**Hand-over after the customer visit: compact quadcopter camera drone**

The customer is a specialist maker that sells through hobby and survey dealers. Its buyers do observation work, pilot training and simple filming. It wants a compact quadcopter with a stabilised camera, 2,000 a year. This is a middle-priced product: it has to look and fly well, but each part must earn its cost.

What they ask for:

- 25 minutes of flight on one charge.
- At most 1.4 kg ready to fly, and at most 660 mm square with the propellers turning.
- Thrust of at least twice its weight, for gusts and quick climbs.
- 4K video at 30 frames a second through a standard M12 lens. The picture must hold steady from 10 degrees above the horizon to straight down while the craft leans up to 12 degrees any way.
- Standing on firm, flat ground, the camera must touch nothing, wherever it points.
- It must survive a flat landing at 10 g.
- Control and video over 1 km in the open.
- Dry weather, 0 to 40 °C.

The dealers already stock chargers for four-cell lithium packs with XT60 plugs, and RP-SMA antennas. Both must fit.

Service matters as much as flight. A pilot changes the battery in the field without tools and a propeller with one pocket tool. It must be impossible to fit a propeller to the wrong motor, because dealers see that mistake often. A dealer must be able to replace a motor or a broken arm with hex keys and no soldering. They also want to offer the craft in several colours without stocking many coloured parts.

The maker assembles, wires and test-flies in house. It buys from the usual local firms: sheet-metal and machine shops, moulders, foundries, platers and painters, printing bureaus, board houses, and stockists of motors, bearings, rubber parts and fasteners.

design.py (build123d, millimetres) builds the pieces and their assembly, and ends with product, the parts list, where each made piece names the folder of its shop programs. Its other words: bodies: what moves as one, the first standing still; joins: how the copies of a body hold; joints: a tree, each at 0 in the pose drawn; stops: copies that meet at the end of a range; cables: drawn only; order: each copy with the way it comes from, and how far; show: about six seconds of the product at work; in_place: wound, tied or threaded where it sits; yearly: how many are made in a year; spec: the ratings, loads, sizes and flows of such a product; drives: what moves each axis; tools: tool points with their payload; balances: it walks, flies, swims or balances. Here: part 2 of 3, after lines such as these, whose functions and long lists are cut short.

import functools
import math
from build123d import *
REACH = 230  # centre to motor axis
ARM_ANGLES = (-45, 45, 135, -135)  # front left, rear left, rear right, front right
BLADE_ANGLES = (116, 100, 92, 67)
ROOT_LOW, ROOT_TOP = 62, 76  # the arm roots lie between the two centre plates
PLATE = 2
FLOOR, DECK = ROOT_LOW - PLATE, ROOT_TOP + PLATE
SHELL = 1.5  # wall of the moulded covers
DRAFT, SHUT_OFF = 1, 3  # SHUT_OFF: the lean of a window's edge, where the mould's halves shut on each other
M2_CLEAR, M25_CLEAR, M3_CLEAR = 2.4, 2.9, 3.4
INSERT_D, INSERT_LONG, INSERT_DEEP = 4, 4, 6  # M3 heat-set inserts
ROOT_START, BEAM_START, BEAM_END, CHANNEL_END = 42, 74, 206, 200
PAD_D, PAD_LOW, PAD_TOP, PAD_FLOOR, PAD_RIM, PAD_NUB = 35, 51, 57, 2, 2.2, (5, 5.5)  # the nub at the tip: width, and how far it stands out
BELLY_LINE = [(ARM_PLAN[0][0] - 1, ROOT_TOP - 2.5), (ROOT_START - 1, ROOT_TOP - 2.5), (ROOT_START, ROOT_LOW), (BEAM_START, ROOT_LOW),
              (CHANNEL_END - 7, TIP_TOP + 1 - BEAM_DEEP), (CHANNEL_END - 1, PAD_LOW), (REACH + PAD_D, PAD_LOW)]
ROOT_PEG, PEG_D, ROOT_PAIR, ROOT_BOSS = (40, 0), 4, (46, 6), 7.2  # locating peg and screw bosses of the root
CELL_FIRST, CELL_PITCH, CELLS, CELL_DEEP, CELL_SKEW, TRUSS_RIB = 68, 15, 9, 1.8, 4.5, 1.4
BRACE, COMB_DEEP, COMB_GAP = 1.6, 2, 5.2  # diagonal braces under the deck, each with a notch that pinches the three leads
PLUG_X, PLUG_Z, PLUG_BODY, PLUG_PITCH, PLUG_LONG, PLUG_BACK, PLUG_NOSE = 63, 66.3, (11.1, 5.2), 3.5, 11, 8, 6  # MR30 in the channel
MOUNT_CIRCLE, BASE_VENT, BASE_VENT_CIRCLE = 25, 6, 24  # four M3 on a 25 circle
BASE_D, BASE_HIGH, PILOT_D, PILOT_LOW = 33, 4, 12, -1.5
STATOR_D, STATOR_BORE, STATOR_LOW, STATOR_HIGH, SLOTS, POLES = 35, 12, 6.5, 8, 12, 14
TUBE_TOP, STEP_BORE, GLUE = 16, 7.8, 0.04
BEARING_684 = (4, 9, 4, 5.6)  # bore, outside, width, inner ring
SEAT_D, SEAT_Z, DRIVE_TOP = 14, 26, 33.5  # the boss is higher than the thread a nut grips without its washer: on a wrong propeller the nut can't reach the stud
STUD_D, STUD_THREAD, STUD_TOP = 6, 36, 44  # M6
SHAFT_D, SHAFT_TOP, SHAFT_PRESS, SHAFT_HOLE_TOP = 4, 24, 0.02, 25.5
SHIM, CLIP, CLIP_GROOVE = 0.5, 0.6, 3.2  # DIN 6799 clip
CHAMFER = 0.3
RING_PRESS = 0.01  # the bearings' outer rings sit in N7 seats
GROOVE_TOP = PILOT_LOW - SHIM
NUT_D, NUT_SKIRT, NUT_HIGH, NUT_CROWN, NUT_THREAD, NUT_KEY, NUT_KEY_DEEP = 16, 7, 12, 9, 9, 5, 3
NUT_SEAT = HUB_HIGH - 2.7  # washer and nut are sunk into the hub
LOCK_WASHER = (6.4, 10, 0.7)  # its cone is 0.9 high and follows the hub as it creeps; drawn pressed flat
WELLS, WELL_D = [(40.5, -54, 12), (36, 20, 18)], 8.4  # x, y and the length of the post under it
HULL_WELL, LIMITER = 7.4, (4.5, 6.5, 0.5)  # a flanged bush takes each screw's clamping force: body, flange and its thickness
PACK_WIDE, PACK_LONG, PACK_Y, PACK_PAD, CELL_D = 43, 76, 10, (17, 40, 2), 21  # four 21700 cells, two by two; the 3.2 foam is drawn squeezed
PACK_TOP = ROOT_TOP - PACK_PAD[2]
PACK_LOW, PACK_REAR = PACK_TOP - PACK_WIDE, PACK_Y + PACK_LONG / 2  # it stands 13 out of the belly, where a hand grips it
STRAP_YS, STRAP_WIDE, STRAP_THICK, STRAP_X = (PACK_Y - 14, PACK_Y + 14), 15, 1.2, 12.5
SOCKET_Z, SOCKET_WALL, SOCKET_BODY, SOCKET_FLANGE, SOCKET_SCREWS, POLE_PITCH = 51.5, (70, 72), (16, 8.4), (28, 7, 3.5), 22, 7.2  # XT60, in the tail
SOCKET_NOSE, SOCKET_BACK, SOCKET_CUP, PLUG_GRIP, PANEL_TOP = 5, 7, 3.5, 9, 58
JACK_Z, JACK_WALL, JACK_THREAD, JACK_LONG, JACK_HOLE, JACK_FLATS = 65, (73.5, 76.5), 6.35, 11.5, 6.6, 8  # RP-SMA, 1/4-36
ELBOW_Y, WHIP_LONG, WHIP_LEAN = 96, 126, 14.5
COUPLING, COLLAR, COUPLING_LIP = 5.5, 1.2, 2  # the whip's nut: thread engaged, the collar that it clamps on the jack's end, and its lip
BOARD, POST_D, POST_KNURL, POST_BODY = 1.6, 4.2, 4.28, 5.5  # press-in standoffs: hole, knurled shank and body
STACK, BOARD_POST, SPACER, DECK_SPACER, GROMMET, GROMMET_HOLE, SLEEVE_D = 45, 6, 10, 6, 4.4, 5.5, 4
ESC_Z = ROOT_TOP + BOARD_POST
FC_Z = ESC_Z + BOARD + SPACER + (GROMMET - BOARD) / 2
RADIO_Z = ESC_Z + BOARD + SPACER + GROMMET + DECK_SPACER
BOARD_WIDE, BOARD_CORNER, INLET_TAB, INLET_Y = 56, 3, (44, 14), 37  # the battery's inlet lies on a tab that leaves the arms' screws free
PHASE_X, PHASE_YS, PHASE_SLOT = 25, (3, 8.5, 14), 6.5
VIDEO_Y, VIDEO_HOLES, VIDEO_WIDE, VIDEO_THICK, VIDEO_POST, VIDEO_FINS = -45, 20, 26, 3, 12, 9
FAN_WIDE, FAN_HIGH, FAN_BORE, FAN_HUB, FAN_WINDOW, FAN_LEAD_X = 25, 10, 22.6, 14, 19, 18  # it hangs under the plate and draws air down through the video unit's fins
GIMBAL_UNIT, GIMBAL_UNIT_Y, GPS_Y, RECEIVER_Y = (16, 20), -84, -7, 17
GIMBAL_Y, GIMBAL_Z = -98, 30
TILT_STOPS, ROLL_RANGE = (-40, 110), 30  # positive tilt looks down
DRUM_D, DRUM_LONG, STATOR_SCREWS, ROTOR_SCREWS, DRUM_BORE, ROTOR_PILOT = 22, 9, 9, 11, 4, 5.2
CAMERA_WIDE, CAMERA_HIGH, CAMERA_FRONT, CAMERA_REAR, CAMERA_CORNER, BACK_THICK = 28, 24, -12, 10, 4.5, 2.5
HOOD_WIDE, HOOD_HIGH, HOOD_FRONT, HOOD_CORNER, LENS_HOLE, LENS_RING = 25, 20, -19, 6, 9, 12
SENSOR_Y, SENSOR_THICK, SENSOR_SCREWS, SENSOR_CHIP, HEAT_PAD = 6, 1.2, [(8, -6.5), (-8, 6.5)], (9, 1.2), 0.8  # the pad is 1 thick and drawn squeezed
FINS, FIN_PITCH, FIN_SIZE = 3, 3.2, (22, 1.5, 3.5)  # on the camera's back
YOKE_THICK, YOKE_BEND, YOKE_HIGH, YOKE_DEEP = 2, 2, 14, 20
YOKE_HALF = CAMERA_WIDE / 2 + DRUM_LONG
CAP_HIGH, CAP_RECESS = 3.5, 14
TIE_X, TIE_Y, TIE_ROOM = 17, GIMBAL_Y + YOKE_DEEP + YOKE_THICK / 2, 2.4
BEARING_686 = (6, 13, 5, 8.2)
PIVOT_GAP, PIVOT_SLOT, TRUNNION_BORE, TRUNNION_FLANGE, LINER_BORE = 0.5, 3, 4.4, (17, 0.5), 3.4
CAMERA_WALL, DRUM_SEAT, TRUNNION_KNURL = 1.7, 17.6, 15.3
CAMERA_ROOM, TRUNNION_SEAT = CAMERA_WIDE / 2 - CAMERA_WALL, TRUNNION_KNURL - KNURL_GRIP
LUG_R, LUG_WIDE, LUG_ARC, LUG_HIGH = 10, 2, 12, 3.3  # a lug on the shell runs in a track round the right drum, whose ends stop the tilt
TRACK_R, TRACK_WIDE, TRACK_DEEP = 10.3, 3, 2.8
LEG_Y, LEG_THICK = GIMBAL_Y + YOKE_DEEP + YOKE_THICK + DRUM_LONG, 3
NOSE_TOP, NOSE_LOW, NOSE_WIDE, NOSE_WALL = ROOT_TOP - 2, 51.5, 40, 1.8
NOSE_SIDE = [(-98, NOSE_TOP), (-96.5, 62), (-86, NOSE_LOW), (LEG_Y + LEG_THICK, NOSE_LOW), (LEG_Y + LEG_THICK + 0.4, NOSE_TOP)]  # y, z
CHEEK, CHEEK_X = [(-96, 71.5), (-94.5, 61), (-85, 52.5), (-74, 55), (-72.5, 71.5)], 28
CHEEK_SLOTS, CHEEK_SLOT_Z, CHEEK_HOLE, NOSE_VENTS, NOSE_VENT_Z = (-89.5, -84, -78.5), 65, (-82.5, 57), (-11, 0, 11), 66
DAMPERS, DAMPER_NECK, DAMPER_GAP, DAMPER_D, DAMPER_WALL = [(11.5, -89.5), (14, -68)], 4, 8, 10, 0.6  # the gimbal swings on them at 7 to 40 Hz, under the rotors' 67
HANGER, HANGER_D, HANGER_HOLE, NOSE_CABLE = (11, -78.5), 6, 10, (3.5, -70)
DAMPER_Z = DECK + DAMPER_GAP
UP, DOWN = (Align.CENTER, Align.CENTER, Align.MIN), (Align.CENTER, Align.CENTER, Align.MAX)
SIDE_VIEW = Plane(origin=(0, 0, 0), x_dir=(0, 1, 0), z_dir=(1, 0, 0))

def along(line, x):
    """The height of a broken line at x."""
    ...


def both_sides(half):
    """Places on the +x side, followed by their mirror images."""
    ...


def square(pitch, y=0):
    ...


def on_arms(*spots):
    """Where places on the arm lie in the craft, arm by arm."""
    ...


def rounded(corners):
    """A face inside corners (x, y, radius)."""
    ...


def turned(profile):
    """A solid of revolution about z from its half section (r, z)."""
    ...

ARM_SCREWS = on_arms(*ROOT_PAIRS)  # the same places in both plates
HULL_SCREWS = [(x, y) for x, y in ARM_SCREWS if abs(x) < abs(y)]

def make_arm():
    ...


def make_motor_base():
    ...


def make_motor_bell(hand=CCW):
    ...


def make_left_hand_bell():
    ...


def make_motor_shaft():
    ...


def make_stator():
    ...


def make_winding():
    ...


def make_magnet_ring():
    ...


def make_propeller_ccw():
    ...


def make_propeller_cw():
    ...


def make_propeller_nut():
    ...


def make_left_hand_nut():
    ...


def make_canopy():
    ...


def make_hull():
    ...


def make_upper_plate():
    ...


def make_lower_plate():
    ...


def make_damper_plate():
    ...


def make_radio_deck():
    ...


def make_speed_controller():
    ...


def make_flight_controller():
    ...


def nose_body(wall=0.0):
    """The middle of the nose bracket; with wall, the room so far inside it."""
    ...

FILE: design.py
@functools.cache
def make_nose_bracket():
    hangers = both_sides([HANGER])
    with BuildPart() as bracket:
        add(nose_body())
        with BuildSketch(SIDE_VIEW.offset(NOSE_WIDE / 2 - 5)):  # a cheek on each side, cored by its slots
            add(rounded([(y, z, 4) for y, z in CHEEK]))
        cheek = extrude(amount=CHEEK_X - NOSE_WIDE / 2 + 5, taper=3, mode=Mode.PRIVATE)
        cheek = cheek.fillet(1.5, cheek.edges().group_by(Axis.X)[-1])
        add([cheek, cheek.mirror(Plane.YZ)])
        add(nose_body(NOSE_WALL), mode=Mode.SUBTRACT)
        with BuildSketch(SIDE_VIEW.offset(NOSE_WIDE / 2 + 0.5)):
            with Locations(*((y, CHEEK_SLOT_Z) for y in CHEEK_SLOTS)):
                SlotOverall(7.5, 2.4, rotation=90)
            with Locations(CHEEK_HOLE):
                SlotOverall(7, 2.6)
        slots = extrude(amount=CHEEK_X - NOSE_WIDE / 2, taper=-DRAFT, mode=Mode.SUBTRACT)
        add(slots.mirror(Plane.YZ), mode=Mode.SUBTRACT)
        with BuildSketch(Plane.XZ.offset(-NOSE_SIDE[0][0] + 1)):  # air inlets
            with Locations(*((x, NOSE_VENT_Z) for x in NOSE_VENTS)):
                SlotOverall(10, 4.5, rotation=90)
        extrude(amount=-8, mode=Mode.SUBTRACT)

        with BuildSketch(Plane.XZ.offset(-LEG_Y)):  # the leg that carries the roll motor
            with Locations((0, GIMBAL_Z)):
                Circle(DRUM_D / 2)
            Polygon(*both_sides([(DRUM_D / 2, GIMBAL_Z), (DRUM_D / 2 + 1, GIMBAL_Z + 5.4), (DRUM_D / 2 + 4, NOSE_LOW)]), align=None)
            with Locations((0, GIMBAL_Z)), GridLocations(STATOR_SCREWS, 1, 2, 1):
                Circle(M2_CLEAR / 2, mode=Mode.SUBTRACT)
        extrude(amount=-LEG_THICK)
        with BuildSketch(Plane.XZ.offset(-LEG_Y)):  # a saddle on it locates the motor
            Polygon(*both_sides([(DRUM_D / 2 + 1, GIMBAL_Z + 5.4), (DRUM_D / 2 + 4, NOSE_LOW)]), align=None)
            with Locations((0, GIMBAL_Z)):
                Circle(DRUM_D / 2 + 0.2, mode=Mode.SUBTRACT)
        extrude(amount=1)

        with Locations(*((x, y, DAMPER_Z) for x, y in hangers)):  # two hollow posts reach up to the damper plate
            Cone(HANGER_D / 2 + 0.6, HANGER_D / 2, DAMPER_Z - NOSE_LOW - 1, align=DOWN)
            Cone(2.2 / 2, 2.4 / 2, 9, align=DOWN, mode=Mode.SUBTRACT)
        with Locations(*((x, y, NOSE_LOW) for x, y in hangers)):
            Cone(2.1, 1.6, DAMPER_Z - NOSE_LOW - 11, align=UP, mode=Mode.SUBTRACT)
        with BuildSketch(Plane.XY.offset(NOSE_LOW)):  # the gimbal's leads pass with their plugs on
            with Locations((0, NOSE_CABLE[1] - 1.5)):
                SlotOverall(12, 7)
        extrude(amount=NOSE_WALL, mode=Mode.SUBTRACT)
    return bracket.part


YOKE_STRAIGHT = YOKE_DEEP - YOKE_BEND
YOKE_SLANT = math.atan2(YOKE_HIGH / 2, YOKE_STRAIGHT) + math.acos(DRUM_D / 2 / math.hypot(YOKE_HIGH / 2, YOKE_STRAIGHT))
YOKE_TANGENT = (DRUM_D / 2 * math.cos(YOKE_SLANT), DRUM_D / 2 * math.sin(YOKE_SLANT))


def make_yoke():
    """Its origin is where the roll and tilt axes cross."""
    with BuildPart() as yoke:
        with BuildSketch():
            for grow, how in ((YOKE_THICK, Mode.ADD), (0, Mode.SUBTRACT)):
                add(rounded(both_sides([(YOKE_HALF + grow, -DRUM_D, 0), (YOKE_HALF + grow, YOKE_DEEP + grow, YOKE_BEND + grow)])), mode=how)
        extrude(amount=DRUM_D, both=True)
        with BuildSketch(SIDE_VIEW):
            with BuildLine():
                upper = [YOKE_TANGENT, (YOKE_STRAIGHT, YOKE_HIGH / 2), (DRUM_D, YOKE_HIGH / 2)]
                lower = [(y, -z) for y, z in reversed(upper)]
                Polyline(*upper, *lower)
                ThreePointArc(lower[-1], (-DRUM_D / 2, 0), upper[0])
            make_face()
            Circle(DRUM_BORE / 2, mode=Mode.SUBTRACT)
            with GridLocations(1, STATOR_SCREWS, 1, 2):
                Circle(M2_CLEAR / 2, mode=Mode.SUBTRACT)
        extrude(amount=2 * YOKE_HALF, both=True, mode=Mode.INTERSECT)
        with BuildSketch(Plane.XZ.offset(-YOKE_DEEP)):
            Circle(ROTOR_PILOT / 2)
            with GridLocations(ROTOR_SCREWS, 1, 2, 1):
                Circle(M2_CLEAR / 2)
        extrude(amount=-YOKE_THICK, mode=Mode.SUBTRACT)
    return yoke.part


def make_drum_cap():
    with BuildPart() as cap:
        Cone(DRUM_D / 2, DRUM_D / 2 - CAP_HIGH * math.tan(math.radians(DRAFT)), CAP_HIGH, align=UP)
        fillet(cap.edges().sort_by(Axis.Z)[-1], 1.2)
        with Locations((0, 0, SHELL)):
            Cone(CAP_RECESS / 2, CAP_RECESS / 2 + 0.6, CAP_HIGH - SHELL, align=UP, mode=Mode.SUBTRACT)
        Cylinder(DRUM_BORE / 2 - 0.1, YOKE_THICK + 0.6, align=DOWN)  # the pilot centres yoke and drum
        chamfer(cap.edges().sort_by(Axis.Z)[0], CHAMFER)
        with GridLocations(STATOR_SCREWS, 1, 2, 1):
            Cylinder(M2_CLEAR / 2, SHELL, align=UP, mode=Mode.SUBTRACT)
    return cap.part


PIVOT_TOP = DRUM_LONG - TRUNNION_FLANGE[1] - PIVOT_GAP
PIVOT_SEAT = PIVOT_TOP - BEARING_686[2]
PIVOT_SLOT_DEEP = PIVOT_SEAT + 0.3
PIVOT_OUTSIDE = [(DRUM_D / 2 - CHAMFER, 0), (DRUM_D / 2, CHAMFER), (DRUM_D / 2, PIVOT_TOP - 0.6), (DRUM_D / 2 - 0.6, PIVOT_TOP)]
PIVOT_R, RELIEF_R = (BEARING_686[1] - RING_PRESS) / 2, BEARING_686[1] / 2 - 0.7
PIVOT_INSIDE = [(PIVOT_R + CHAMFER, PIVOT_TOP), (PIVOT_R, PIVOT_TOP - CHAMFER), (PIVOT_R, PIVOT_SEAT), (RELIEF_R, PIVOT_SEAT),
                (RELIEF_R, PIVOT_SEAT - 0.4), (DRUM_BORE / 2, PIVOT_SEAT - 0.4), (DRUM_BORE / 2, 0)]
LUG_REACH = LUG_ARC / 2 - math.degrees(math.acos((LUG_R ** 2 + TRACK_R ** 2 - (TRACK_WIDE - LUG_WIDE) ** 2 / 4) / (2 * LUG_R * TRACK_R)))
TRACK_ENDS = (TILT_STOPS[0] - LUG_REACH - 90, TILT_STOPS[1] + LUG_REACH - 90)  # about the housing's axis


def make_pivot_housing():
    """The right drum; z = 0 lies against the yoke."""
    with BuildPart() as housing:
        add(turned([*PIVOT_OUTSIDE, *PIVOT_INSIDE]))
        with GridLocations(STATOR_SCREWS, 1, 2, 1):
            Cylinder(2 / 2, PIVOT_SEAT, align=UP, mode=Mode.SUBTRACT)
        with BuildSketch():  # way for the camera's leads
            with Locations((0, DRUM_D / 2)):
                SlotCenterToCenter(DRUM_D, PIVOT_SLOT, rotation=90)
        extrude(amount=PIVOT_SLOT_DEEP, mode=Mode.SUBTRACT)
        with BuildSketch(Plane.XY.offset(PIVOT_TOP)):  # the track of the camera's lug
            with BuildLine(mode=Mode.PRIVATE):
                track = CenterArc((0, 0), TRACK_R, TRACK_ENDS[0], TRACK_ENDS[1] - TRACK_ENDS[0])
            SlotArc(track, TRACK_WIDE)
        extrude(amount=-TRACK_DEEP, mode=Mode.SUBTRACT)
    return housing.part


FLANGE_TOP = CAMERA_WALL + TRUNNION_FLANGE[1]
TRUNNION_LONG = FLANGE_TOP + PIVOT_GAP + BEARING_686[2]
TRUNNION_PLUG = [(TRUNNION_KNURL / 2 - CHAMFER, 0), (TRUNNION_KNURL / 2, CHAMFER), (TRUNNION_KNURL / 2, CAMERA_WALL), (TRUNNION_FLANGE[0] / 2, CAMERA_WALL)]
TRUNNION_PIN = [(TRUNNION_FLANGE[0] / 2, FLANGE_TOP), (BEARING_686[0] / 2, FLANGE_TOP), (BEARING_686[0] / 2, TRUNNION_LONG - CHAMFER), (BEARING_686[0] / 2 - CHAMFER, TRUNNION_LONG)]


def make_trunnion():
    """The camera's hollow pivot: a knurled plug, pressed in from outside once the tilt motor's screws have gone through its hole."""
    with BuildPart() as trunnion:
        add(turned([(TRUNNION_BORE / 2, 0), *TRUNNION_PLUG, *TRUNNION_PIN, (TRUNNION_BORE / 2, TRUNNION_LONG)]))
    return trunnion.part


def camera_body(wall=0.0):
    """Box and lens hood about the tilt axis; with wall, the room so far inside them."""
    with BuildPart(mode=Mode.PRIVATE) as body:
        with BuildSketch(Plane.XZ.offset(-CAMERA_REAR - bool(wall))):
            RectangleRounded(CAMERA_WIDE - 0.4 - 2 * wall * 0.93, CAMERA_HIGH - 2 * wall, CAMERA_CORNER - wall)
        extrude(amount=CAMERA_REAR - CAMERA_FRONT + bool(wall) - wall, taper=DRAFT / (2 if wall else 1))
        if not wall:
            fillet(body.edges().group_by(Axis.Y)[0], 1.2)
        with BuildSketch(Plane.XZ.offset(-CAMERA_FRONT - 2)):
            RectangleRounded(HOOD_WIDE - 2 * wall, HOOD_HIGH - 2 * wall, HOOD_CORNER - wall)
        extrude(amount=CAMERA_FRONT - HOOD_FRONT + 2 - 1.5 * wall, taper=DRAFT)
        if not wall:
            fillet(body.edges().group_by(Axis.Y)[0], 1)
    return body.part


@functools.cache
def make_camera_shell():
    with BuildPart() as shell:
        add(camera_body())
        with Locations(SIDE_VIEW):  # flat seats for the two drums
            Cylinder(DRUM_SEAT / 2, CAMERA_WIDE)
        with BuildPart(mode=Mode.SUBTRACT):
            add(camera_body(SHELL))
            with Locations(Plane.XZ.offset(-SENSOR_Y)), Locations(*SENSOR_SCREWS):  # bosses for the sensor board
                Cone(1.9, 2.3, SENSOR_Y - HOOD_FRONT, align=UP, mode=Mode.SUBTRACT)
        with Locations(Plane.XZ.offset(-SENSOR_Y)), Locations(*SENSOR_SCREWS):
            Cylinder(1.35 / 2, 6.5, align=UP, mode=Mode.SUBTRACT)
        with BuildSketch(Plane.XZ.offset(-HOOD_FRONT)):  # the sunk panel round the lens
            RectangleRounded(HOOD_WIDE - 6, HOOD_HIGH - 6, HOOD_CORNER - 2)
        extrude(amount=-1, taper=10, mode=Mode.SUBTRACT)
        with Locations(Plane.XZ.offset(-HOOD_FRONT - 1)):  # and the ring that stands in it
            Cone(LENS_RING / 2, LENS_RING / 2 - 0.3, 0.8, align=UP)
        with Locations(Plane.XZ.offset(-HOOD_FRONT)):
            Cylinder(LENS_HOLE / 2, 3, align=DOWN, mode=Mode.SUBTRACT)
        with BuildSketch(SIDE_VIEW.offset(CAMERA_WIDE / 2)):  # for the tilt motor
            Circle(ROTOR_PILOT / 2)
            with GridLocations(ROTOR_SCREWS, 1, 2, 1):
                Circle(M2_CLEAR / 2)
        extrude(amount=-2.5, mode=Mode.SUBTRACT)
        with Locations(SIDE_VIEW.offset(-CAMERA_WIDE / 2)):  # for the trunnion
            Cylinder(TRUNNION_SEAT / 2, 2.5, align=UP, mode=Mode.SUBTRACT)
        with BuildSketch(SIDE_VIEW.offset(1 - CAMERA_WIDE / 2)):  # the lug that meets the tilt's stops
            with BuildLine(mode=Mode.PRIVATE):
                lug = CenterArc((0, 0), LUG_R, 180 - LUG_ARC / 2, LUG_ARC)
            SlotArc(lug, LUG_WIDE)
        extrude(amount=-LUG_HIGH - 1)
    return shell.part


BACK_FLOOR, BACK_DRAFT = BACK_THICK - SHELL, 3
BACK_REACH = CAMERA_REAR - SENSOR_Y - SENSOR_THICK
PEDESTAL = BACK_REACH - SENSOR_CHIP[1] - HEAT_PAD


def make_camera_back():
    """The camera's heat sink, z = 0 against the shell: the bosses clamp the sensor board, the pedestal presses a pad on its chip."""
    screws = [(x, -z) for x, z in SENSOR_SCREWS]
    with BuildPart() as back:
        with BuildSketch():
            RectangleRounded(CAMERA_WIDE - 0.4, CAMERA_HIGH, CAMERA_CORNER)
        extrude(amount=BACK_THICK, taper=BACK_DRAFT)
        fillet(back.edges().group_by(Axis.Z)[-1], 2)
        with BuildSketch():
            RectangleRounded(2 * CAMERA_ROOM - 0.1, CAMERA_HIGH - 2 * SHELL - 0.4, CAMERA_CORNER - SHELL)
        extrude(amount=-1, taper=BACK_DRAFT)
        with BuildSketch(Plane.XY.offset(-1)):
            RectangleRounded(2 * CAMERA_ROOM - 2.5, CAMERA_HIGH - 2 * SHELL - 2.8, CAMERA_CORNER - SHELL - 1)
        extrude(amount=BACK_FLOOR + 1, taper=BACK_DRAFT, mode=Mode.SUBTRACT)
        with BuildSketch(Plane.XY.offset(-PEDESTAL)):
            RectangleRounded(SENSOR_CHIP[0], SENSOR_CHIP[0], 2)
        extrude(amount=PEDESTAL + BACK_FLOOR, taper=-BACK_DRAFT)
        with BuildSketch(Plane.XY.offset(BACK_THICK)):
            with GridLocations(1, FIN_PITCH, 1, FINS):
                SlotOverall(*FIN_SIZE[:2])
        extrude(amount=FIN_SIZE[2], taper=BACK_DRAFT)
        fillet([edge for wire in back.faces().filter_by(Plane.XY).sort_by(Axis.Z)[-FINS - 1].inner_wires() for edge in wire.edges()], 0.5)
        with Locations(*((x, y, BACK_FLOOR) for x, y in screws)):
            Cone(2.8, 3, BACK_FLOOR + BACK_REACH, align=DOWN)
        with Locations(*((x, y, SHELL - BACK_REACH) for x, y in screws)):
            Cone(1.7, 1.9, BACK_REACH + BACK_FLOOR, align=UP, mode=Mode.SUBTRACT)
            Cylinder(2 / 2, SHELL, align=DOWN, mode=Mode.SUBTRACT)
    return back.part


# ================================================================ bought units and standard parts
def make_gimbal_stator():
    with BuildPart() as stator:
        add(turned([(DRUM_BORE / 2, 0), (DRUM_D / 2 - CHAMFER, 0), (DRUM_D / 2, CHAMFER), (DRUM_D / 2, 3.3), (9, 3.3), (9, 5.6), (DRUM_BORE / 2, 5.6)]))
        with GridLocations(STATOR_SCREWS, 1, 2, 1):
            Cylinder(2 / 2, 3.6, align=UP, mode=Mode.SUBTRACT)
    return stator.part


def make_gimbal_rotor():
    pilot = ROTOR_PILOT / 2 - 0.1
    with BuildPart() as rotor:
        add(turned([(0, 1.5), (DRUM_BORE / 2 - 0.02, 1.5), (DRUM_BORE / 2 - 0.02, 5.7), (9.2, 5.7), (9.2, 3.6), (DRUM_D / 2, 3.6), (DRUM_D / 2, DRUM_LONG - 1.1),
                    (DRUM_D / 2 - 0.6, DRUM_LONG - 0.5), (7.5, DRUM_LONG - 0.5), (7.5, DRUM_LONG), (pilot, DRUM_LONG), (pilot, DRUM_LONG + 1), (pilot - CHAMFER, DRUM_LONG + 1.3), (0, DRUM_LONG + 1.3)]))
        with Locations((0, 0, DRUM_LONG)), GridLocations(ROTOR_SCREWS, 1, 2, 1):
            Cylinder(2 / 2, 3.3, align=DOWN, mode=Mode.SUBTRACT)
    return rotor.part


def make_camera_module():
    """Sensor board, holder and M12 x 0.5 lens; z runs from the board toward the scene."""
    front = SENSOR_Y - HOOD_FRONT - 1.5 * SHELL - 0.2
    with BuildPart() as module:
        with BuildSketch():
            RectangleRounded(20, 18, 2)
            with Locations(*SENSOR_SCREWS):
                Circle(1, mode=Mode.SUBTRACT)
        extrude(amount=-SENSOR_THICK)
        add(turned([(0, 0), (6.8, 0), (6.8, 9), (6, 9), (6, front - 4), (7, front - 4), (7, front), (0, front)]))
        with Locations((0, 0, -SENSOR_THICK)):
            Box(SENSOR_CHIP[0], *SENSOR_CHIP, align=DOWN)
    return module.part

def make_lens_glass():
    front = SENSOR_Y - HOOD_FRONT - 1.5 * SHELL - 0.2
    with BuildPart() as glass:
        with BuildSketch(Plane.XZ):
            with BuildLine():
                Polyline((0, front + 1.6), (0, front), (3.5, front), (3.5, front + 0.6))
                TangentArc((0, front + 1.6), (3.5, front + 0.6), tangent=(1, 0))
            make_face()
        revolve(axis=Axis.Z)
    return glass.part


def make_damper():
    neck, top, foot = DAMPER_NECK / 2, PLATE + DAMPER_GAP, 3
    middle, lip = PLATE + DAMPER_GAP / 2, DAMPER_WALL + 0.2
    with BuildPart() as damper:
        with BuildSketch(Plane.XZ):
            with BuildLine():
                Polyline((foot, PLATE), (neck, PLATE), (neck, 0), (2.9, 0), (2.3, -1.2), (1.1, -1.2), (1.1, PLATE + lip), (foot, PLATE + lip))
                ThreePointArc((foot, PLATE + lip), (DAMPER_D / 2 - DAMPER_WALL, middle), (foot, top - lip))
                Polyline((foot, top - lip), (1.1, top - lip), (1.1, top + PLATE + 1.2), (2.3, top + PLATE + 1.2), (2.9, top + PLATE), (neck, top + PLATE), (neck, top), (foot, top))
                ThreePointArc((foot, top), (DAMPER_D / 2, middle), (foot, PLATE))
            make_face()
        revolve(axis=Axis.Z)
    return damper.part


def make_battery():
    with BuildPart() as pack:
        with BuildSketch(Plane.XZ.offset(-PACK_REAR)):
            with Locations((0, PACK_LOW + PACK_WIDE / 2)):
                RectangleRounded(PACK_WIDE, PACK_WIDE, CELL_D / 2)
        extrude(amount=PACK_LONG)
        fillet(pack.edges().group_by(Axis.Y)[0] + pack.edges().group_by(Axis.Y)[-1], 1)
    return pack.part


def make_battery_strap():
    """Through two slots of the upper plate and round the pack; its ends overlap underneath."""
    r = CELL_D / 2
    run, rise = STRAP_X - (PACK_WIDE / 2 - r), ROOT_TOP - (PACK_TOP - r)
    fall = math.pi / 2 - math.atan2(rise, run) + math.acos(r / math.hypot(run, rise))
    shoulder = ROOT_TOP - (PACK_WIDE / 2 - STRAP_X) * math.tan(fall)
    inside = rounded(both_sides([(PACK_WIDE / 2, PACK_LOW, r), (PACK_WIDE / 2, shoulder, r), (STRAP_X, ROOT_TOP, 0), (STRAP_X, DECK, 0)]))
    with BuildPart() as strap:
        with BuildSketch(Plane.XZ):
            add(inside)
            offset(amount=STRAP_THICK)
            with Locations((0, PACK_LOW - STRAP_THICK)):
                Rectangle(PACK_WIDE - CELL_D, 2 * STRAP_THICK)
            add(inside, mode=Mode.SUBTRACT)
        extrude(amount=STRAP_WIDE / 2, both=True)
    return strap.part


def xt60_key(play=0.0):
    """As on every XT60, the square side (+x) is plus and the chamfered side is minus."""
    x, y = SOCKET_BODY[0] / 2 - 1 - play, SOCKET_BODY[1] / 2 - 1 - play
    return rounded([(x, y, 0.5), (2 - x, y, 0), (-x, y - 2, 0), (-x, 2 - y, 0), (2 - x, -y, 0), (x, -y, 0.5)])


def make_battery_socket():
    """z = 0 is the face of its flange; the plug comes from -z."""
    with BuildPart() as socket:
        with BuildSketch(Plane.XY.offset(-SOCKET_NOSE)):
            RectangleRounded(*SOCKET_BODY, 2)
        extrude(amount=SOCKET_NOSE + SOCKET_BACK)
        with BuildSketch():
            SlotOverall(*SOCKET_FLANGE[:2])
            with GridLocations(SOCKET_SCREWS, 1, 2, 1):
                Circle(2.5 / 2, mode=Mode.SUBTRACT)
        extrude(amount=SOCKET_FLANGE[2])
        with BuildSketch(Plane.XY.offset(-SOCKET_NOSE)):
            add(xt60_key())
        extrude(amount=7.5, mode=Mode.SUBTRACT)
        with Locations((0, 0, SOCKET_BACK)), GridLocations(POLE_PITCH, 1, 2, 1):
            Cylinder(2.1, SOCKET_CUP, align=UP)
    return socket.part


def make_battery_plug():
    with BuildPart() as plug:
        with BuildSketch(Plane.XY.offset(-SOCKET_NOSE)):
            add(xt60_key(0.05))
        extrude(amount=7)
        with BuildSketch(Plane.XY.offset(-SOCKET_NOSE)):
            RectangleRounded(*SOCKET_BODY, 2)
        extrude(amount=-PLUG_GRIP)
    return plug.part


def plug_nose(play=0.0):
    x, y = PLUG_BODY[0] / 2 - 0.8 + play, PLUG_BODY[1] / 2 - 0.7 + play
    return rounded([(-x, -y, 0.3), (x, -y, 1.6), (x, y, 1.6), (-x, y, 0.3)])


def make_motor_socket():
    """x runs along the leads, from where socket and plug meet."""
    with BuildPart() as socket:
        with BuildSketch(SIDE_VIEW):
            RectangleRounded(*PLUG_BODY, 1)
        extrude(amount=-PLUG_BACK)
        with BuildSketch(SIDE_VIEW):
            add(plug_nose())
        extrude(amount=PLUG_NOSE)
    return socket.part


def make_motor_plug():
    with BuildPart() as plug:
        with BuildSketch(SIDE_VIEW):
            RectangleRounded(*PLUG_BODY, 1)
        extrude(amount=PLUG_LONG)
        with BuildSketch(SIDE_VIEW):
            add(plug_nose(-0.02))
        extrude(amount=PLUG_NOSE + 0.2, mode=Mode.SUBTRACT)
    return plug.part


def make_cable_tie():
    """Round the yoke's web and the leads on its upper edge."""
    with BuildPart() as tie:
        with BuildSketch(SIDE_VIEW):
            with Locations((0, TIE_ROOM / 2)):
                RectangleRounded(YOKE_THICK + 1.6, YOKE_HIGH + TIE_ROOM + 1.6, 0.8)
                Rectangle(YOKE_THICK, YOKE_HIGH + TIE_ROOM, mode=Mode.SUBTRACT)
        extrude(amount=0.9, both=True)
        with Locations((0, YOKE_THICK / 2 + 0.4, -YOKE_HIGH / 4)):
            Box(3.4, 3, 3.4, align=(Align.CENTER, Align.MIN, Align.CENTER))
    return tie.part


def make_antenna_jack():
    """z = 0 lies against the inside of the hull's wall."""
    with BuildPart() as jack:
        with BuildSketch():
            RegularPolygon(JACK_FLATS / 2, 6, major_radius=False, rotation=30)
        extrude(amount=-2)
        Cylinder(JACK_THREAD / 2, JACK_LONG, align=UP)
        Cylinder(1.6, 5, align=DOWN)
    return jack.part


def make_antenna():
    """Its origin is the elbow."""
    tip = ELBOW_Y - JACK_WALL[0] - JACK_LONG
    neck = tip - COLLAR - COUPLING_LIP - 0.3
    with BuildPart() as antenna:
        add(turned([(0, -2), (4.6, -2), (5.5, 5), (5.5, 22), (4.6, 30), (3.1, 72), (2.75, WHIP_LONG - 2), (2.3, WHIP_LONG - 0.7), (1.2, WHIP_LONG), (0, WHIP_LONG)]).rotate(Axis.X, -WHIP_LEAN))
        add(turned([(0, 0), (4.2, 0), (4.2, neck), (2, neck), (2, tip - COLLAR), (2.7, tip - COLLAR), (2.7, tip), (0, tip)]).rotate(Axis.X, 90))
        with Locations(SIDE_VIEW):
            Cylinder(5.2, 9.8)
    return antenna.part


def make_antenna_nut():
    """z = 0 is the end of the jack, on which it clamps the whip's collar."""
    top = COLLAR + COUPLING_LIP
    with BuildPart() as nut:
        with BuildSketch(Plane.XY.offset(-COUPLING)):
            RegularPolygon(JACK_FLATS / 2, 6, major_radius=False)
        extrude(amount=COUPLING + top)
        add(turned([(0, -COUPLING), (JACK_THREAD / 2, -COUPLING), (JACK_THREAD / 2, COLLAR), (2.05, COLLAR), (2.05, top), (0, top)]), mode=Mode.SUBTRACT)
    return nut.part


def make_video_unit():
    """z = 0 rests on the posts, and the fins of its heat spreader hang between them."""
    with BuildPart() as unit:
        with BuildSketch():
            RectangleRounded(VIDEO_WIDE, VIDEO_WIDE, 3)
        extrude(amount=VIDEO_THICK)
        with GridLocations(2.6, 1, 6, 1):
            Box(1, VIDEO_WIDE - 2, VIDEO_FINS, align=DOWN)
        with Locations(*square(VIDEO_HOLES)):
            Cylinder(M25_CLEAR / 2, VIDEO_THICK, align=UP, mode=Mode.SUBTRACT)
    return unit.part


def make_fan_frame():
    """z = 0 is its outlet."""
    with BuildPart() as frame:
        with BuildSketch():
            RectangleRounded(FAN_WIDE, FAN_WIDE, 2.1)
            Circle(FAN_BORE / 2, mode=Mode.SUBTRACT)
            with Locations(*square(VIDEO_HOLES)):
                Circle(2.8 / 2, mode=Mode.SUBTRACT)
        extrude(amount=FAN_HIGH)
        with BuildSketch():  # the motor's base on its struts
            Circle(FAN_HUB / 2)
            with PolarLocations((FAN_HUB + FAN_BORE) / 4, 3):
                Rectangle((FAN_BORE - FAN_HUB) / 2 + 1, 2.4)
        extrude(amount=1.8)
        Cylinder(1.5, 6, align=UP)
    return frame.part


def make_fan_rotor():
    low, high = 2.2, FAN_HIGH - 0.5
    with BuildPart() as rotor:
        with PolarLocations((FAN_HUB + FAN_BORE) / 4 - 0.6, 7), Locations((0, 0, (low + high) / 2)):
            Box((FAN_BORE - FAN_HUB) / 2 + 0.6, 7, 0.6, rotation=(50, 0, 0))
        Cylinder(FAN_BORE / 2 - 0.4, FAN_HIGH, align=UP, mode=Mode.INTERSECT)
        add(turned([(1.52, low), (FAN_HUB / 2, low), (FAN_HUB / 2, high), (0, high), (0, 6.05), (1.52, 6.05)]))
    return rotor.part


def module(wide, long, cover):
    """A small boxed board with a shield, chip or patch aerial on top."""
    with BuildPart() as unit:
        with BuildSketch():
            RectangleRounded(wide, long, 1.5)
        extrude(amount=3.5)
        with Locations((0, 0, 3.5)):
            Box(*cover, align=UP)
    return unit.part


def foam(wide, long, thick):
    with BuildPart() as pad:
        Box(wide, long, thick, align=UP)
    return pad.part


def ring(bore, outside, high):
    return turned([(bore / 2, 0), (outside / 2, 0), (outside / 2, high), (bore / 2, high)])


def standoff(high, d=3):
    """Its knurl is 4.7 across and cuts into the plate; it is drawn just over the hole's size."""
    return turned([(d / 2, 0), (POST_KNURL / 2 - 0.2, 0), (POST_KNURL / 2, CHAMFER), (POST_KNURL / 2, PLATE), (POST_BODY / 2, PLATE), (POST_BODY / 2, high), (d / 2, high)])


def make_hull_bush():
    """z = 0 lies against the lower plate."""
    body, flange, thick = LIMITER
    return turned([(1.6, 0), (body / 2 - 0.2, 0), (body / 2, -CHAMFER), (body / 2, -SHELL), (flange / 2, -SHELL), (flange / 2, -SHELL - thick), (1.6, -SHELL - thick)])


def outer_ring(bore, outside, wide, inner):
    lip, cage = outside / 2 - 0.6, inner / 2 + 0.03
    return turned([(cage, 0.3), (lip, 0.3), (lip, 0), (outside / 2, 0), (outside / 2, wide), (lip, wide), (lip, wide - 0.3), (cage, wide - 0.3)])


def make_grommet():
    lip, bore, rim = (GROMMET - BOARD) / 2, SLEEVE_D / 2, 3.7
    return turned([(bore, 0), (rim, 0), (rim, lip), (GROMMET_HOLE / 2, lip), (GROMMET_HOLE / 2, lip + BOARD), (rim, lip + BOARD), (rim, GROMMET), (bore, GROMMET)])


def make_e_clip():
    with BuildPart() as clip:
        with BuildSketch():
            Circle(3.5)
            Circle(CLIP_GROOVE / 2, mode=Mode.SUBTRACT)
            Polygon((0, -1.2), (4, -1.7), (4, 1.7), (0, 1.2), align=None, mode=Mode.SUBTRACT)
        extrude(amount=CLIP)
    return clip.part


def hex_nut(d, flats, high):
    with BuildPart() as nut:
        with BuildSketch():
            RegularPolygon(flats / 2, 6, major_radius=False)
            Circle(d / 2, mode=Mode.SUBTRACT)
        extrude(amount=high)
    return nut.part


def screw(d, long, head, high, key=0.0, dome=0.15):
    """The head bears on z = 0; key is its hexagon socket, dome how far its top is drawn in."""
    with BuildPart() as bolt:
        add(turned([(0, -long), (0.38 * d, -long), (d / 2, 0.12 * d - long), (d / 2, 0), (head / 2, 0), (head / 2, high * (1 - 1.6 * dome)),
                    (head / 2 * (1 - dome / 3), high * (1 - 0.7 * dome)), (head / 2 * (1 - dome), high), (0, high)]))
        if key:
            with BuildSketch(Plane.XY.offset(high)):
                RegularPolygon(key / 2, 6, major_radius=False)
            extrude(amount=-0.6 * high, mode=Mode.SUBTRACT)
    return bolt.part


PLUG_PLACE = Pos(PLUG_X, 0, PLUG_Z)

if __name__ == "__main__":
    arms = [Rot(0, 0, angle) for angle in ARM_ANGLES]
    motors = [place * Pos(REACH, 0, PAD_TOP) for place in arms]
    rotors = [Pos(place.position) * Rot(0, 0, angle) for place, angle in zip(motors, BLADE_ANGLES)]
    bearings = [Pos(0, 0, PILOT_LOW), Pos(0, 0, TUBE_TOP - BEARING_684[2])]
    flip = Rot(180, 0, 0)
    gimbal = Pos(0, GIMBAL_Y, GIMBAL_Z)
    roll = Pos(0, LEG_Y, GIMBAL_Z) * Rot(90, 0, 0)
    left, right = gimbal * Pos(YOKE_HALF, 0, 0) * Rot(0, -90, 0), gimbal * Pos(-YOKE_HALF, 0, 0) * Rot(0, 90, 0)
    sensor = gimbal * Pos(0, SENSOR_Y, 0) * Rot(90, 0, 0)
    jack = Pos(0, JACK_WALL[0], JACK_Z) * Rot(-90, 0, 0)
    socket = Pos(0, SOCKET_WALL[0], SOCKET_Z) * Rot(90, 0, 0)
    fan = Pos(0, VIDEO_Y, ROOT_TOP - FAN_HIGH)
    pair = lambda pitch, z: [Pos(side * pitch / 2, 0, z) for side in (1, -1)]

    arm, base, bell, left_bell, shaft = make_arm(), make_motor_base(), make_motor_bell(), make_left_hand_bell(), make_motor_shaft()
    insert = turned([(1.5, 0), (1.5, -INSERT_LONG), (INSERT_D / 2, -INSERT_LONG), (INSERT_D / 2, 0)])
    stator, winding, magnets, clip = make_stator(), make_winding(), make_magnet_ring(), make_e_clip()
    inner, outer, shim = ring(BEARING_684[0], BEARING_684[3], BEARING_684[2]), outer_ring(*BEARING_684), ring(SHAFT_D + 0.05, 6, SHIM)
    ccw, cw, lock, nut, left_nut, cap = make_propeller_ccw(), make_propeller_cw(), ring(*LOCK_WASHER), make_propeller_nut(), make_left_hand_nut(), make_drum_cap()
    motor_socket, motor_plug, tie, strap, bush = make_motor_socket(), make_motor_plug(), make_cable_tie(), make_battery_strap(), make_hull_bush()
    drum_stator, drum_rotor, damper, grommet = make_gimbal_stator(), make_gimbal_rotor(), make_damper(), make_grommet()
    m3x6, m3x8, m3x10, m3x30 = screw(3, 6, 5.7, 1.65, 2, 0.5), screw(3, 8, 5.7, 1.65, 2, 0.5), screw(3, 10, 5.7, 1.65, 2, 0.5), screw(3, 30, 5.7, 1.65, 2, 0.5)
    m3x6_cap, m2x4, m2x6 = screw(3, 6, 5.5, 3, 2.5), screw(2, 4, 3.8, 2, 1.5), screw(2, 6, 3.8, 2, 1.5)
    m25x6, m25x8, m25x14 = (screw(2.5, long, 4.7, 1.4, 1.5, 0.5) for long in (6, 8, 14))
    hanger_screw, back_screw = screw(2.9, 9.5, 5.6, 2.2, 0, 0.35), screw(1.7, 8, 3.2, 1.4, 0, 0.35)
    front_post, rear_post, board_post, video_post = standoff(WELLS[0][2]), standoff(WELLS[1][2]), standoff(BOARD_POST), standoff(VIDEO_POST, 2.5)
    spacer, deck_spacer, sleeve = ring(3.2, 6, SPACER), ring(3.2, 6, DECK_SPACER), ring(3.1, SLEEVE_D, GROMMET)
    washer = turned([(1.6, 0), (4, 0), (4, 3), (3.6, 3.4), (2.9, 3.4), (2.9, 0.8), (1.6, 0.8)])

    assembly = Compound(children=[
        Pos(0, 0, FLOOR) * make_lower_plate(),  # Lower plate-1
        Pos(0, 0, ROOT_TOP) * make_upper_plate(),  # Upper plate-1
        *[place * arm for place in arms],  # Arm
        *[Pos(x, y, ROOT_TOP) * insert for x, y in ARM_SCREWS],  # Insert
        *[Pos(x, y, ROOT_LOW) * flip * insert for x, y in ARM_SCREWS],  # Insert
        *[Pos(x, y, DECK) * m3x6 for x, y in ARM_SCREWS],  # Arm screw
        *[Pos(x, y, FLOOR) * flip * m3x6 for x, y in ARM_SCREWS if (x, y) not in HULL_SCREWS],  # Arm screw
        *[place * base for place in motors],  # Motor base
        *[place * stator for place in motors],  # Stator
        *[place * winding for place in motors],  # Winding
        *[place * seat * outer for place in motors for seat in bearings],  # Motor bearing outer
        *[place * seat * inner for place in rotors for seat in bearings],  # Motor bearing inner
        *[place * shaft for place in rotors],  # Motor shaft
        *[place * bell for place in rotors[0::2]],  # Motor bell
        *[place * left_bell for place in rotors[1::2]],  # Left-hand bell
        *[place * magnets for place in rotors],  # Magnet ring
        *[place * Pos(0, 0, GROOVE_TOP) * shim for place in rotors],  # Shim
        *[place * Pos(0, 0, GROOVE_TOP - CLIP - 0.03) * clip for place in rotors],  # E-clip
        *[place * Rot(0, 0, 45 + 90 * k) * Pos(MOUNT_CIRCLE / 2, 0, PAD_LOW - PAD_TOP) * flip * m3x10 for place in motors for k in range(4)],  # Motor screw
        *[place * PLUG_PLACE * motor_socket for place in arms],  # Motor socket
        *[place * PLUG_PLACE * motor_plug for place in arms],  # Motor plug
        *[place * Pos(0, 0, SEAT_Z) * ccw for place in rotors[0::2]],  # Propeller CCW
        *[place * Pos(0, 0, SEAT_Z) * cw for place in rotors[1::2]],  # Propeller CW
        *[place * Pos(0, 0, SEAT_Z + NUT_SEAT) * lock for place in rotors],  # Lock washer
        *[place * Pos(0, 0, SEAT_Z + NUT_SEAT + LOCK_WASHER[2]) * nut for place in rotors[0::2]],  # Propeller nut
        *[place * Pos(0, 0, SEAT_Z + NUT_SEAT + LOCK_WASHER[2]) * left_nut for place in rotors[1::2]],  # Left-hand nut
        Pos() * make_hull(),  # Hull-1
        *[Pos(x, y, FLOOR) * bush for x, y in HULL_SCREWS],  # Hull bush
        *[Pos(x, y, FLOOR - SHELL - LIMITER[2]) * flip * m3x8 for x, y in HULL_SCREWS],  # Hull screw
        Pos() * make_battery(),  # Battery-1
        Pos(0, PACK_Y, PACK_TOP) * foam(*PACK_PAD),  # Battery pad-1
        *[Pos(0, y, 0) * strap for y in STRAP_YS],  # Battery strap
        socket * make_battery_socket(),  # Battery socket-1
        socket * make_battery_plug(),  # Battery plug-1
        *[socket * place * flip * m25x6 for place in pair(SOCKET_SCREWS, SOCKET_WALL[0] - SOCKET_WALL[1])],  # Socket screw
        Pos() * make_canopy(),  # Canopy-1
        *[Pos(x, y, ROOT_TOP) * front_post for x, y, _ in both_sides(WELLS[:1])],  # Front post
        *[Pos(x, y, ROOT_TOP) * rear_post for x, y, _ in both_sides(WELLS[1:])],  # Rear post
        *[Pos(x, y, ROOT_TOP + post + SHELL) * washer for x, y, post in both_sides(WELLS)],  # Canopy washer
        *[Pos(x, y, ROOT_TOP + post + SHELL + 0.8) * m3x6_cap for x, y, post in both_sides(WELLS)],  # Canopy screw
        *[Pos(x, y, ROOT_TOP) * board_post for x, y in square(STACK)],  # Board post
        *[Pos(x, y, ROOT_TOP) * video_post for x, y in square(VIDEO_HOLES, VIDEO_Y)],  # Video post
        Pos(0, 0, ESC_Z) * make_speed_controller(),  # Speed controller-1
        *[Pos(x, y, ESC_Z + BOARD) * spacer for x, y in square(STACK)],  # Spacer
        *[Pos(x, y, RADIO_Z - DECK_SPACER) * deck_spacer for x, y in square(STACK)],  # Deck spacer
        *[Pos(x, y, ESC_Z + BOARD + SPACER) * grommet for x, y in square(STACK)],  # Grommet
        *[Pos(x, y, ESC_Z + BOARD + SPACER) * sleeve for x, y in square(STACK)],  # Grommet sleeve
        Pos(0, 0, FC_Z) * make_flight_controller(),  # Flight controller-1
        Pos(0, 0, RADIO_Z) * make_radio_deck(),  # Radio deck-1
        *[Pos(x, y, RADIO_Z + PLATE) * m3x30 for x, y in square(STACK)],  # Stack screw
        Pos(0, GPS_Y, RADIO_Z + PLATE) * module(25, 25, (18, 18, 4)),  # Navigation module-1
        Pos(0, RECEIVER_Y, RADIO_Z + PLATE) * module(19, 11, (6, 4, 3)),  # Receiver-1
        Pos(0, GIMBAL_UNIT_Y, DAMPER_Z + PLATE) * module(*GIMBAL_UNIT, (9, 6, 1)),  # Gimbal controller-1
        Pos(0, VIDEO_Y, ROOT_TOP + VIDEO_POST) * make_video_unit(),  # Video unit-1
        *[Pos(x, y, ROOT_TOP + VIDEO_POST + VIDEO_THICK) * m25x8 for x, y in square(VIDEO_HOLES, VIDEO_Y)],  # Video screw
        fan * make_fan_frame(),  # Fan frame-1
        fan * make_fan_rotor(),  # Fan rotor-1
        *[fan * Pos(x, y, 0) * flip * m25x14 for x, y in square(VIDEO_HOLES)[0::2]],  # Fan screw
        jack * make_antenna_jack(),  # Antenna jack-1
        jack * Pos(0, 0, JACK_WALL[1] - JACK_WALL[0]) * hex_nut(JACK_THREAD, JACK_FLATS, 2),  # Jack nut-1
        Pos(0, ELBOW_Y, JACK_Z) * make_antenna(),  # Antenna-1
        jack * Pos(0, 0, JACK_LONG) * make_antenna_nut(),  # Antenna nut-1
        *[Pos(x, y, ROOT_TOP) * damper for x, y in both_sides(DAMPERS)],  # Damper
        Pos(0, 0, DAMPER_Z) * make_damper_plate(),  # Damper plate-1
        Pos() * make_nose_bracket(),  # Nose bracket-1
        *[Pos(x, y, DAMPER_Z + PLATE) * hanger_screw for x, y in both_sides([HANGER])],  # Hanger screw
        *[place * drum_stator for place in (roll, left)],  # Gimbal stator
        *[place * drum_rotor for place in (roll, left * Rot(0, 0, 90))],  # Gimbal rotor
        *[roll * place * flip * m2x6 for place in pair(STATOR_SCREWS, -LEG_THICK)],  # Drum screw
        *[side * place * flip * m2x6 for side in (left, right) for place in pair(STATOR_SCREWS, -YOKE_THICK - SHELL)],  # Drum screw
        *[roll * place * m2x4 for place in pair(ROTOR_SCREWS, DRUM_LONG + YOKE_THICK)],  # Rotor screw
        *[left * Rot(0, 0, 90) * place * m2x4 for place in pair(ROTOR_SCREWS, YOKE_HALF - CAMERA_ROOM)],  # Rotor screw
        gimbal * make_yoke(),  # Yoke-1
        *[Pos(x, TIE_Y, GIMBAL_Z) * tie for x in (TIE_X, -TIE_X)],  # Cable tie
        *[side * Pos(0, 0, -YOKE_THICK) * flip * cap for side in (left, right)],  # Drum cap
        right * make_pivot_housing(),  # Pivot housing-1
        right * Pos(0, 0, PIVOT_SEAT) * outer_ring(*BEARING_686),  # Pivot bearing outer-1
        right * Pos(0, 0, PIVOT_SEAT) * ring(BEARING_686[0], BEARING_686[3], BEARING_686[2]),  # Pivot bearing inner-1
        right * Pos(0, 0, YOKE_HALF - CAMERA_ROOM) * flip * make_trunnion(),  # Trunnion-1
        right * Pos(0, 0, YOKE_HALF - CAMERA_ROOM - TRUNNION_LONG) * ring(LINER_BORE, TRUNNION_BORE + 0.06, TRUNNION_LONG),  # Cable liner-1
        gimbal * make_camera_shell(),  # Camera shell-1
        sensor * make_camera_module(),  # Camera module-1
        sensor * make_lens_glass(),  # Lens-1
        sensor * Pos(0, 0, -SENSOR_THICK - SENSOR_CHIP[1] - HEAT_PAD) * foam(SENSOR_CHIP[0], SENSOR_CHIP[0], HEAT_PAD),  # Heat pad-1
        gimbal * Pos(0, CAMERA_REAR, 0) * Rot(-90, 0, 0) * make_camera_back(),  # Camera back-1
        *[sensor * Pos(x, y, -SENSOR_THICK - SHELL) * flip * back_screw for x, y in SENSOR_SCREWS],  # Camera screw
    ])


# ================================================================ product
ROTORS = ("front left rotor", "rear left rotor", "rear right rotor", "front right rotor")
PROPELLERS = ("Propeller CCW-1", "Propeller CW-1", "Propeller CCW-2", "Propeller CW-2")
BELLS = ("Motor bell-1", "Left-hand bell-1", "Motor bell-2", "Left-hand bell-2")
NUTS = ("Propeller nut-1", "Left-hand nut-1", "Propeller nut-2", "Left-hand nut-2")
HUBS = on_arms((REACH, 0))
AXES_CROSS = [0, GIMBAL_Y, GIMBAL_Z]
ABOVE, BELOW, FRONT, REAR, LEFT, RIGHT = [0, 0, 1], [0, 0, -1], [0, -1, 0], [0, 1, 0], [1, 0, 0], [-1, 0, 0]
GIMBAL_MOTOR = "brushless gimbal motor 22 x 9 with bearings and Hall angle sensors, 12 V 0.5 A, 0.015 N m"
CAMERA_MODULE = "4K 30 fps camera module with M12 wide-angle lens and inertial sensor, 5 V 1.5 W"
FAN = "axial fan 25 x 25 x 10, 5 V, 4 m3/h"
WHIP = "whip antenna 2.4 / 5.8 GHz with elbow and coupling nut, RP-SMA"
WOUND_STATOR = "wound stator for brushless outrunner motor 3508, 12 slots, 580 KV, 14.4 V, 14 A"


def copies(piece, first, last=None):
    """Names of the copies first to last, or of the first so many."""
    return [f"{piece}-{k}" for k in (range(first, last + 1) if last else range(1, first + 1))]


def share(piece, n, each):
    """The copies that belong to arm n."""
    return copies(piece, each * (n - 1) + 1, each * n)


def put(names, way=None, travel=30):
    step = {"put": [names] if isinstance(names, str) else names}
    return {**step, "from": way, "travel": travel} if way else step


def thread(d, pitch, start, end, male=False):
    return {"male": male, "d": d, "pitch": pitch, "from": list(start), "to": list(end)}


def tapped_pair(pitch, start, end):
    return [thread(2, 0.4, (side * pitch / 2, 0, start), (side * pitch / 2, 0, end)) for side in (1, -1)]


def made(folder, material, finish, **more):
    return {"folder": folder, "material": material, "finish": finish, **more}


def bought(name, material, finish, grams, **more):
    return {"bought": name, "material": material, "finish": finish, "grams": grams, **more}


def black(name):
    return {"bought": name, "finish": "blackened steel"}


def post(long, d=3, pitch=0.5):
    return bought(f"press-in broaching standoff M{d} x {long - PLATE} with knurled shank, tapped through", "stainless steel 303", "steel", round(long * 0.11, 1), threads=[thread(d, pitch, (0, 0, long), (0, 0, 0))])


def lead(d, finish, corners, bodies=()):
    """A cable through corners, each bent to over three diameters; bodies names those of the first corners, the rest lie on the frame."""
    spots, on = [Vector(c) for c in corners], [*bodies, *["frame"] * len(corners)]
    ways = [(b - a).normalized() for a, b in zip(spots, spots[1:])]
    through = [(on[0], spots[0], ways[0])]
    for body, spot, a, b in zip(on[1:], spots[1:], ways, ways[1:]):
        reach = max(3.15 * d * math.tan(math.radians(a.get_angle(b)) / 2), d)
        through += [(body, spot - a * reach, a), (body, spot + b * reach, b)]
    through.append((on[len(spots) - 1], spots[-1], ways[-1]))
    return {"d": d, "finish": finish, "through": [[body, [round(v, 2) for v in spot], [round(v, 3) for v in way]] for body, spot, way in through]}


def harness(d, colours, across, corners, bodies=()):
    """Cores side by side, from contact 1 on, each so far across from the last."""
    middle = (len(colours) - 1) / 2
    return [lead(d, f"{colour} plastic", [Vector(c) + Vector(across) * (k - middle) for c in corners], bodies) for k, colour in enumerate(colours)]


def phase_leads(angle, k):
    """From the winding down through the base and along the arm's braces to the plug; from the socket past the battery up into the speed controller."""
    turn = lambda x, y, z: Vector(x, y, z).rotate(Axis.Z, angle)
    sx, sy = (math.copysign(1, v) for v in tuple(turn(1, 0, 0))[:2])
    pole, drop = ((0, 0), (-1, 1.55), (1, 1.55))[k]  # at the motor the outer two lie under the middle one, at the root over it
    aside = 0.95 * pole
    y, low, vent, across = aside * sx * sy, ROOT_LOW + 2.6 + drop, REACH - BASE_VENT_CIRCLE / 2 + 0.3 + drop, PHASE_X - aside
    comb = lambda x: turn(x, pole * sx * sy * COMB_GAP / 3, along(BELLY_LINE, x) + COMB_DEEP / 2)
    contact = lambda x: turn(PLUG_X + x, pole * sx * sy * PLUG_PITCH, PLUG_Z)
    return [lead(1.8, "black silicone", way) for way in (
        [turn(vent, y, PAD_TOP + STATOR_LOW - 1.8), turn(vent, y, PAD_TOP - 1.4 - drop), turn(CHANNEL_END, y, PAD_TOP - 1.4 - drop), comb(CHANNEL_END - 8), comb(CELL_FIRST + 2 * CELL_PITCH - 4),
         contact(PLUG_LONG + 10), contact(PLUG_LONG)],
        [contact(-PLUG_BACK), contact(-PLUG_BACK - 2), turn(ROOT_PAIR[0] + 2.5, y, low), (sx * across, sy * (across + aside * 1.4), low), (sx * across, sy * PHASE_YS[k], low),
         (sx * PHASE_X, sy * PHASE_YS[k], ESC_Z)])]


def gimbal_way(side):
    """From a drum over the yoke's web and under its tie (three corners on the yoke), then in a free loop to the bracket's hole: 40 long where full roll needs 25."""
    edge, (x, y), loop = GIMBAL_Z + (YOKE_HIGH + TIE_ROOM) / 2, NOSE_CABLE, 8
    corners = [(ARM_INSIDE, GIMBAL_Y + 14, GIMBAL_Z), (ARM_INSIDE, TIE_Y - 0.5, edge + 0.5), (TIE_X - loop, TIE_Y, edge),
               (TIE_X - loop, TIE_Y + loop, edge + 0.5), (TIE_X + 2, TIE_Y + loop, edge + 1), (TIE_X + 2, y, edge + 1 + loop), (x, y, edge + 1 + loop)]
    return [(side * x, y, z) for x, y, z in corners]


def beside(corners, side=1):
    """The way of a thin sensor lead that runs along a thicker one."""
    return [Vector(c) + Vector(0.6 * side, -0.6, 0.6) for c in corners]


def motor_steps(n):
    bearing = lambda k: [f"Motor bearing outer-{k}", f"Motor bearing inner-{k}"]
    return [
        {"group": f"bell {n}", "steps": [put(BELLS[n - 1]), put(f"Motor shaft-{n}", BELOW), put(f"Magnet ring-{n}", BELOW)]},
        # a tube through the empty lower seat backs the upper inner ring as the shaft goes in; then a flat punch presses both rings of the lower bearing at once, with the base's flange in a collet
        {"group": f"motor {n}", "steps": [put(f"Motor base-{n}"), put(bearing(2 * n), ABOVE), put([f"Stator-{n}", f"Winding-{n}"], ABOVE), put(f"@bell {n}", ABOVE, 40), put(bearing(2 * n - 1), BELOW),
                                          put(f"Shim-{n}", BELOW), put(f"E-clip-{n}", [round(v, 4) for v in Vector(-1, 0, 0).rotate(Axis.Z, BLADE_ANGLES[n - 1])])]},
        {"group": f"arm {n}", "steps": [put(f"Arm-{n}"), put(share("Insert", n, 2), ABOVE), put(share("Insert", 4 + n, 2), BELOW), put(f"@motor {n}", ABOVE), put(share("Motor screw", n, 4), BELOW, 60)]},
        {"group": f"plugs {n}", "steps": [put(f"Motor socket-{n}"), put(f"Motor plug-{n}", [round(v, 4) for v in Vector(1, 0, 0).rotate(Axis.Z, ARM_ANGLES[n - 1])])]}]


ESC_TOP, BOARD_EDGE = ESC_Z + BOARD, BOARD_WIDE / 2 - 1
ESC_PLUG, FC_PLUG, RISER_Y = ESC_TOP + 1.5, FC_Z + BOARD + 1.5, -BOARD_WIDE / 2 - 2.5
UNIT_REAR, UNIT_Z, UNIT_TOP = GIMBAL_UNIT_Y + GIMBAL_UNIT[1] / 2, DAMPER_Z + PLATE + 2, DAMPER_Z + PLATE + 3.5
VIDEO_TOP, VIDEO_SIDE = ROOT_TOP + VIDEO_POST + VIDEO_THICK, ROOT_TOP + VIDEO_POST + VIDEO_THICK / 2
CUP_Y, PLUG_TAIL = SOCKET_WALL[0] - SOCKET_BACK - SOCKET_CUP / 2, SOCKET_WALL[0] + SOCKET_NOSE + PLUG_GRIP
ARM_INSIDE, CORE, BUNDLE, SERIAL = YOKE_HALF - 1.7, 0.8, 1.2, ["black", "yellow", "white"]
ROLL_WAY = [(0, LEG_Y - 2.2, GIMBAL_Z + DRUM_D / 2), (0, NOSE_CABLE[1], NOSE_LOW), (0, NOSE_CABLE[1], UNIT_Z), (0, UNIT_REAR, UNIT_Z)]
TILT_WAY = [(ARM_INSIDE, GIMBAL_Y + DRUM_D / 2, GIMBAL_Z), *gimbal_way(1), (*NOSE_CABLE, UNIT_Z), (NOSE_CABLE[0], UNIT_REAR, UNIT_Z)]

CAMERA_WAY = [(-8.6, GIMBAL_Y + SENSOR_Y, GIMBAL_Z), (-8.6, GIMBAL_Y, GIMBAL_Z), (-ARM_INSIDE, GIMBAL_Y, GIMBAL_Z), *gimbal_way(-1)]
ON_CAMERA = ["camera"] * 2 + ["yoke"] * 4

product = {
    "name": "Compact camera quadcopter",
    "yearly": 2000,
    "pieces": {
        "Arm": made("arm", "PA6-GF30", "#1b1b1d plastic"),
        "Upper plate": made("upper_plate", "FR4", "black plastic"),
        "Lower plate": made("lower_plate", "FR4", "black plastic"),
        "Damper plate": made("damper_plate", "phenolic laminate", "black plastic"),
        "Radio deck": made("radio_deck", "phenolic laminate", "black plastic"),
        "Canopy": made("canopy", "PC-ABS", "#1468c0 paint"),
        "Hull": made("hull", "PC-ABS V0", "#1b1b1d plastic"),
        "Motor base": made("motor_base", "aluminium 6061-T6", "black anodised",
                           threads=[thread(3, 0.5, (x, y, 0), (x, y, BASE_HIGH)) for x, y in square(MOUNT_CIRCLE / math.sqrt(2))]),
        "Motor bell": made("motor_bell", "aluminium 6061-T6", "black anodised", threads=[thread(STUD_D, 1, (0, 0, STUD_THREAD), (0, 0, STUD_TOP), True)]),
        "Left-hand bell": made("left_hand_bell", "aluminium 6061-T6", "black anodised", threads=[{**thread(STUD_D, 1, (0, 0, STUD_THREAD), (0, 0, STUD_TOP), True), "left": True}]),
        "Motor shaft": made("motor_shaft", "stainless steel 420", "steel"),
        "Propeller CCW": made("propeller_ccw", "PA6-GF30", "#3c3d41 plastic"),
        "Propeller CW": made("propeller_cw", "PA6-GF30", "#3c3d41 plastic"),
        "Propeller nut": made("propeller_nut", "aluminium 6061-T6", "black anodised", threads=[thread(STUD_D, 1, (0, 0, 0), (0, 0, NUT_THREAD))]),
        "Left-hand nut": made("left_hand_nut", "aluminium 6061-T6", "black anodised", threads=[{**thread(STUD_D, 1, (0, 0, 0), (0, 0, NUT_THREAD)), "left": True}]),
        "Nose bracket": made("nose_bracket", "PA6-GF30", "#1b1b1d plastic"),
        "Yoke": made("yoke", "aluminium 5052-H32", "black anodised"),
        "Drum cap": made("drum_cap", "PC-ABS", "#262628 plastic"),
        "Pivot housing": made("pivot_housing", "aluminium 6061-T6", "black anodised", threads=tapped_pair(STATOR_SCREWS, 0, PIVOT_SEAT - 0.4)),
        "Trunnion": made("trunnion", "stainless steel 303", "steel"),
        "Camera shell": made("camera_shell", "PC-ABS", "#262628 plastic"),
        "Camera back": made("camera_back", "aluminium A380", "#262628 paint"),
        "Speed controller": made("speed_controller", "FR4", "green"),
        "Flight controller": made("flight_controller", "FR4", "green"),
        "Stator": bought(WOUND_STATOR, "laminated silicon steel", "steel", 22),
        "Winding": bought(WOUND_STATOR, "enamelled copper", "#4a2a1a paint", 13),
        "Magnet ring": bought("rotor ring for brushless outrunner motor 3508, steel with 14 neodymium magnets N42SH", "steel ring with neodymium magnets", "#34302f paint", 23),
        "Motor bearing outer": {"bought": "BEARING 684"},
        "Motor bearing inner": {"bought": "BEARING 684"},
        "Pivot bearing outer": {"bought": "BEARING 686"},
        "Pivot bearing inner": {"bought": "BEARING 686"},
        "Shim": bought("shim washer 4 x 6 x 0.5", "steel", "steel", 0.05),  # picked from 0.4 to 0.7 to leave 0.05 of end float
        "Lock washer": bought("serrated conical spring washer M6, 6.4 x 10 x 0.7", "spring steel", "blackened steel", 0.25),
        "E-clip": {"bought": "DIN6799 3.2"},
        "Insert": {"bought": "INSERT M3x4"},
        # every machine screw carries a locking patch, which the standards' names leave out
        "Arm screw": black("ISO7380 M3x6"),
        "Hull screw": black("ISO7380 M3x8"),
        "Hull bush": bought("knurled, flanged compression limiter for M3, 4.5 x 1.5, flange 6.5", "brass", "brass", 0.2),
        "Motor screw": black("ISO7380 M3x10"),
        "Canopy screw": black("ISO4762 M3x6"),
        "Canopy washer": bought("cup washer for M3 cap screw, 8 x 3.4", "aluminium", "black anodised", 0.2),
        "Stack screw": black("ISO7380 M3x30"),
        "Video screw": black("ISO7380 M2.5x8"),
        "Fan screw": black("ISO7380 M2.5x14"),
        "Socket screw": black("ISO7380 M2.5x6"),
        "Drum screw": black("ISO4762 M2x6"),
        "Rotor screw": black("ISO4762 M2x4"),
        "Hanger screw": black("TAPPING 2.9x9.5"),
        "Camera screw": black("TAPPING 1.7x8"),
        "Front post": post(WELLS[0][2]),
        "Rear post": post(WELLS[1][2]),
        "Board post": post(BOARD_POST),
        "Video post": post(VIDEO_POST, 2.5, 0.45),
        "Spacer": bought(f"aluminium round spacer M3 x {SPACER}, plain, outside 6", "aluminium", "aluminium", 0.6),
        "Deck spacer": bought(f"aluminium round spacer M3 x {DECK_SPACER}, plain, outside 6", "aluminium", "aluminium", 0.4),
        "Grommet": bought("isolating grommet, bore 4, for a 5.5 hole in 1.6 board", "silicone", "#3050c0 rubber", 0.15),
        "Grommet sleeve": bought("compression limiter sleeve for M3, 4 x 4.4", "brass", "brass", 0.2),
        "Damper": bought("gimbal damper ball 10 x 8, 40 Shore A", "silicone", "black rubber", 0.3),
        "Battery": bought("lithium-ion battery pack 4S1P 21700, 14.4 V 5 Ah, 60 A peak, with fuse, protection board and thermistor", "lithium-ion cells in shrink sleeve", "#3a4656 plastic", 300),
        "Battery pad": bought("self-adhesive open-cell foam pad 40 x 17 x 3.2", "foam", "black rubber", 0.3),
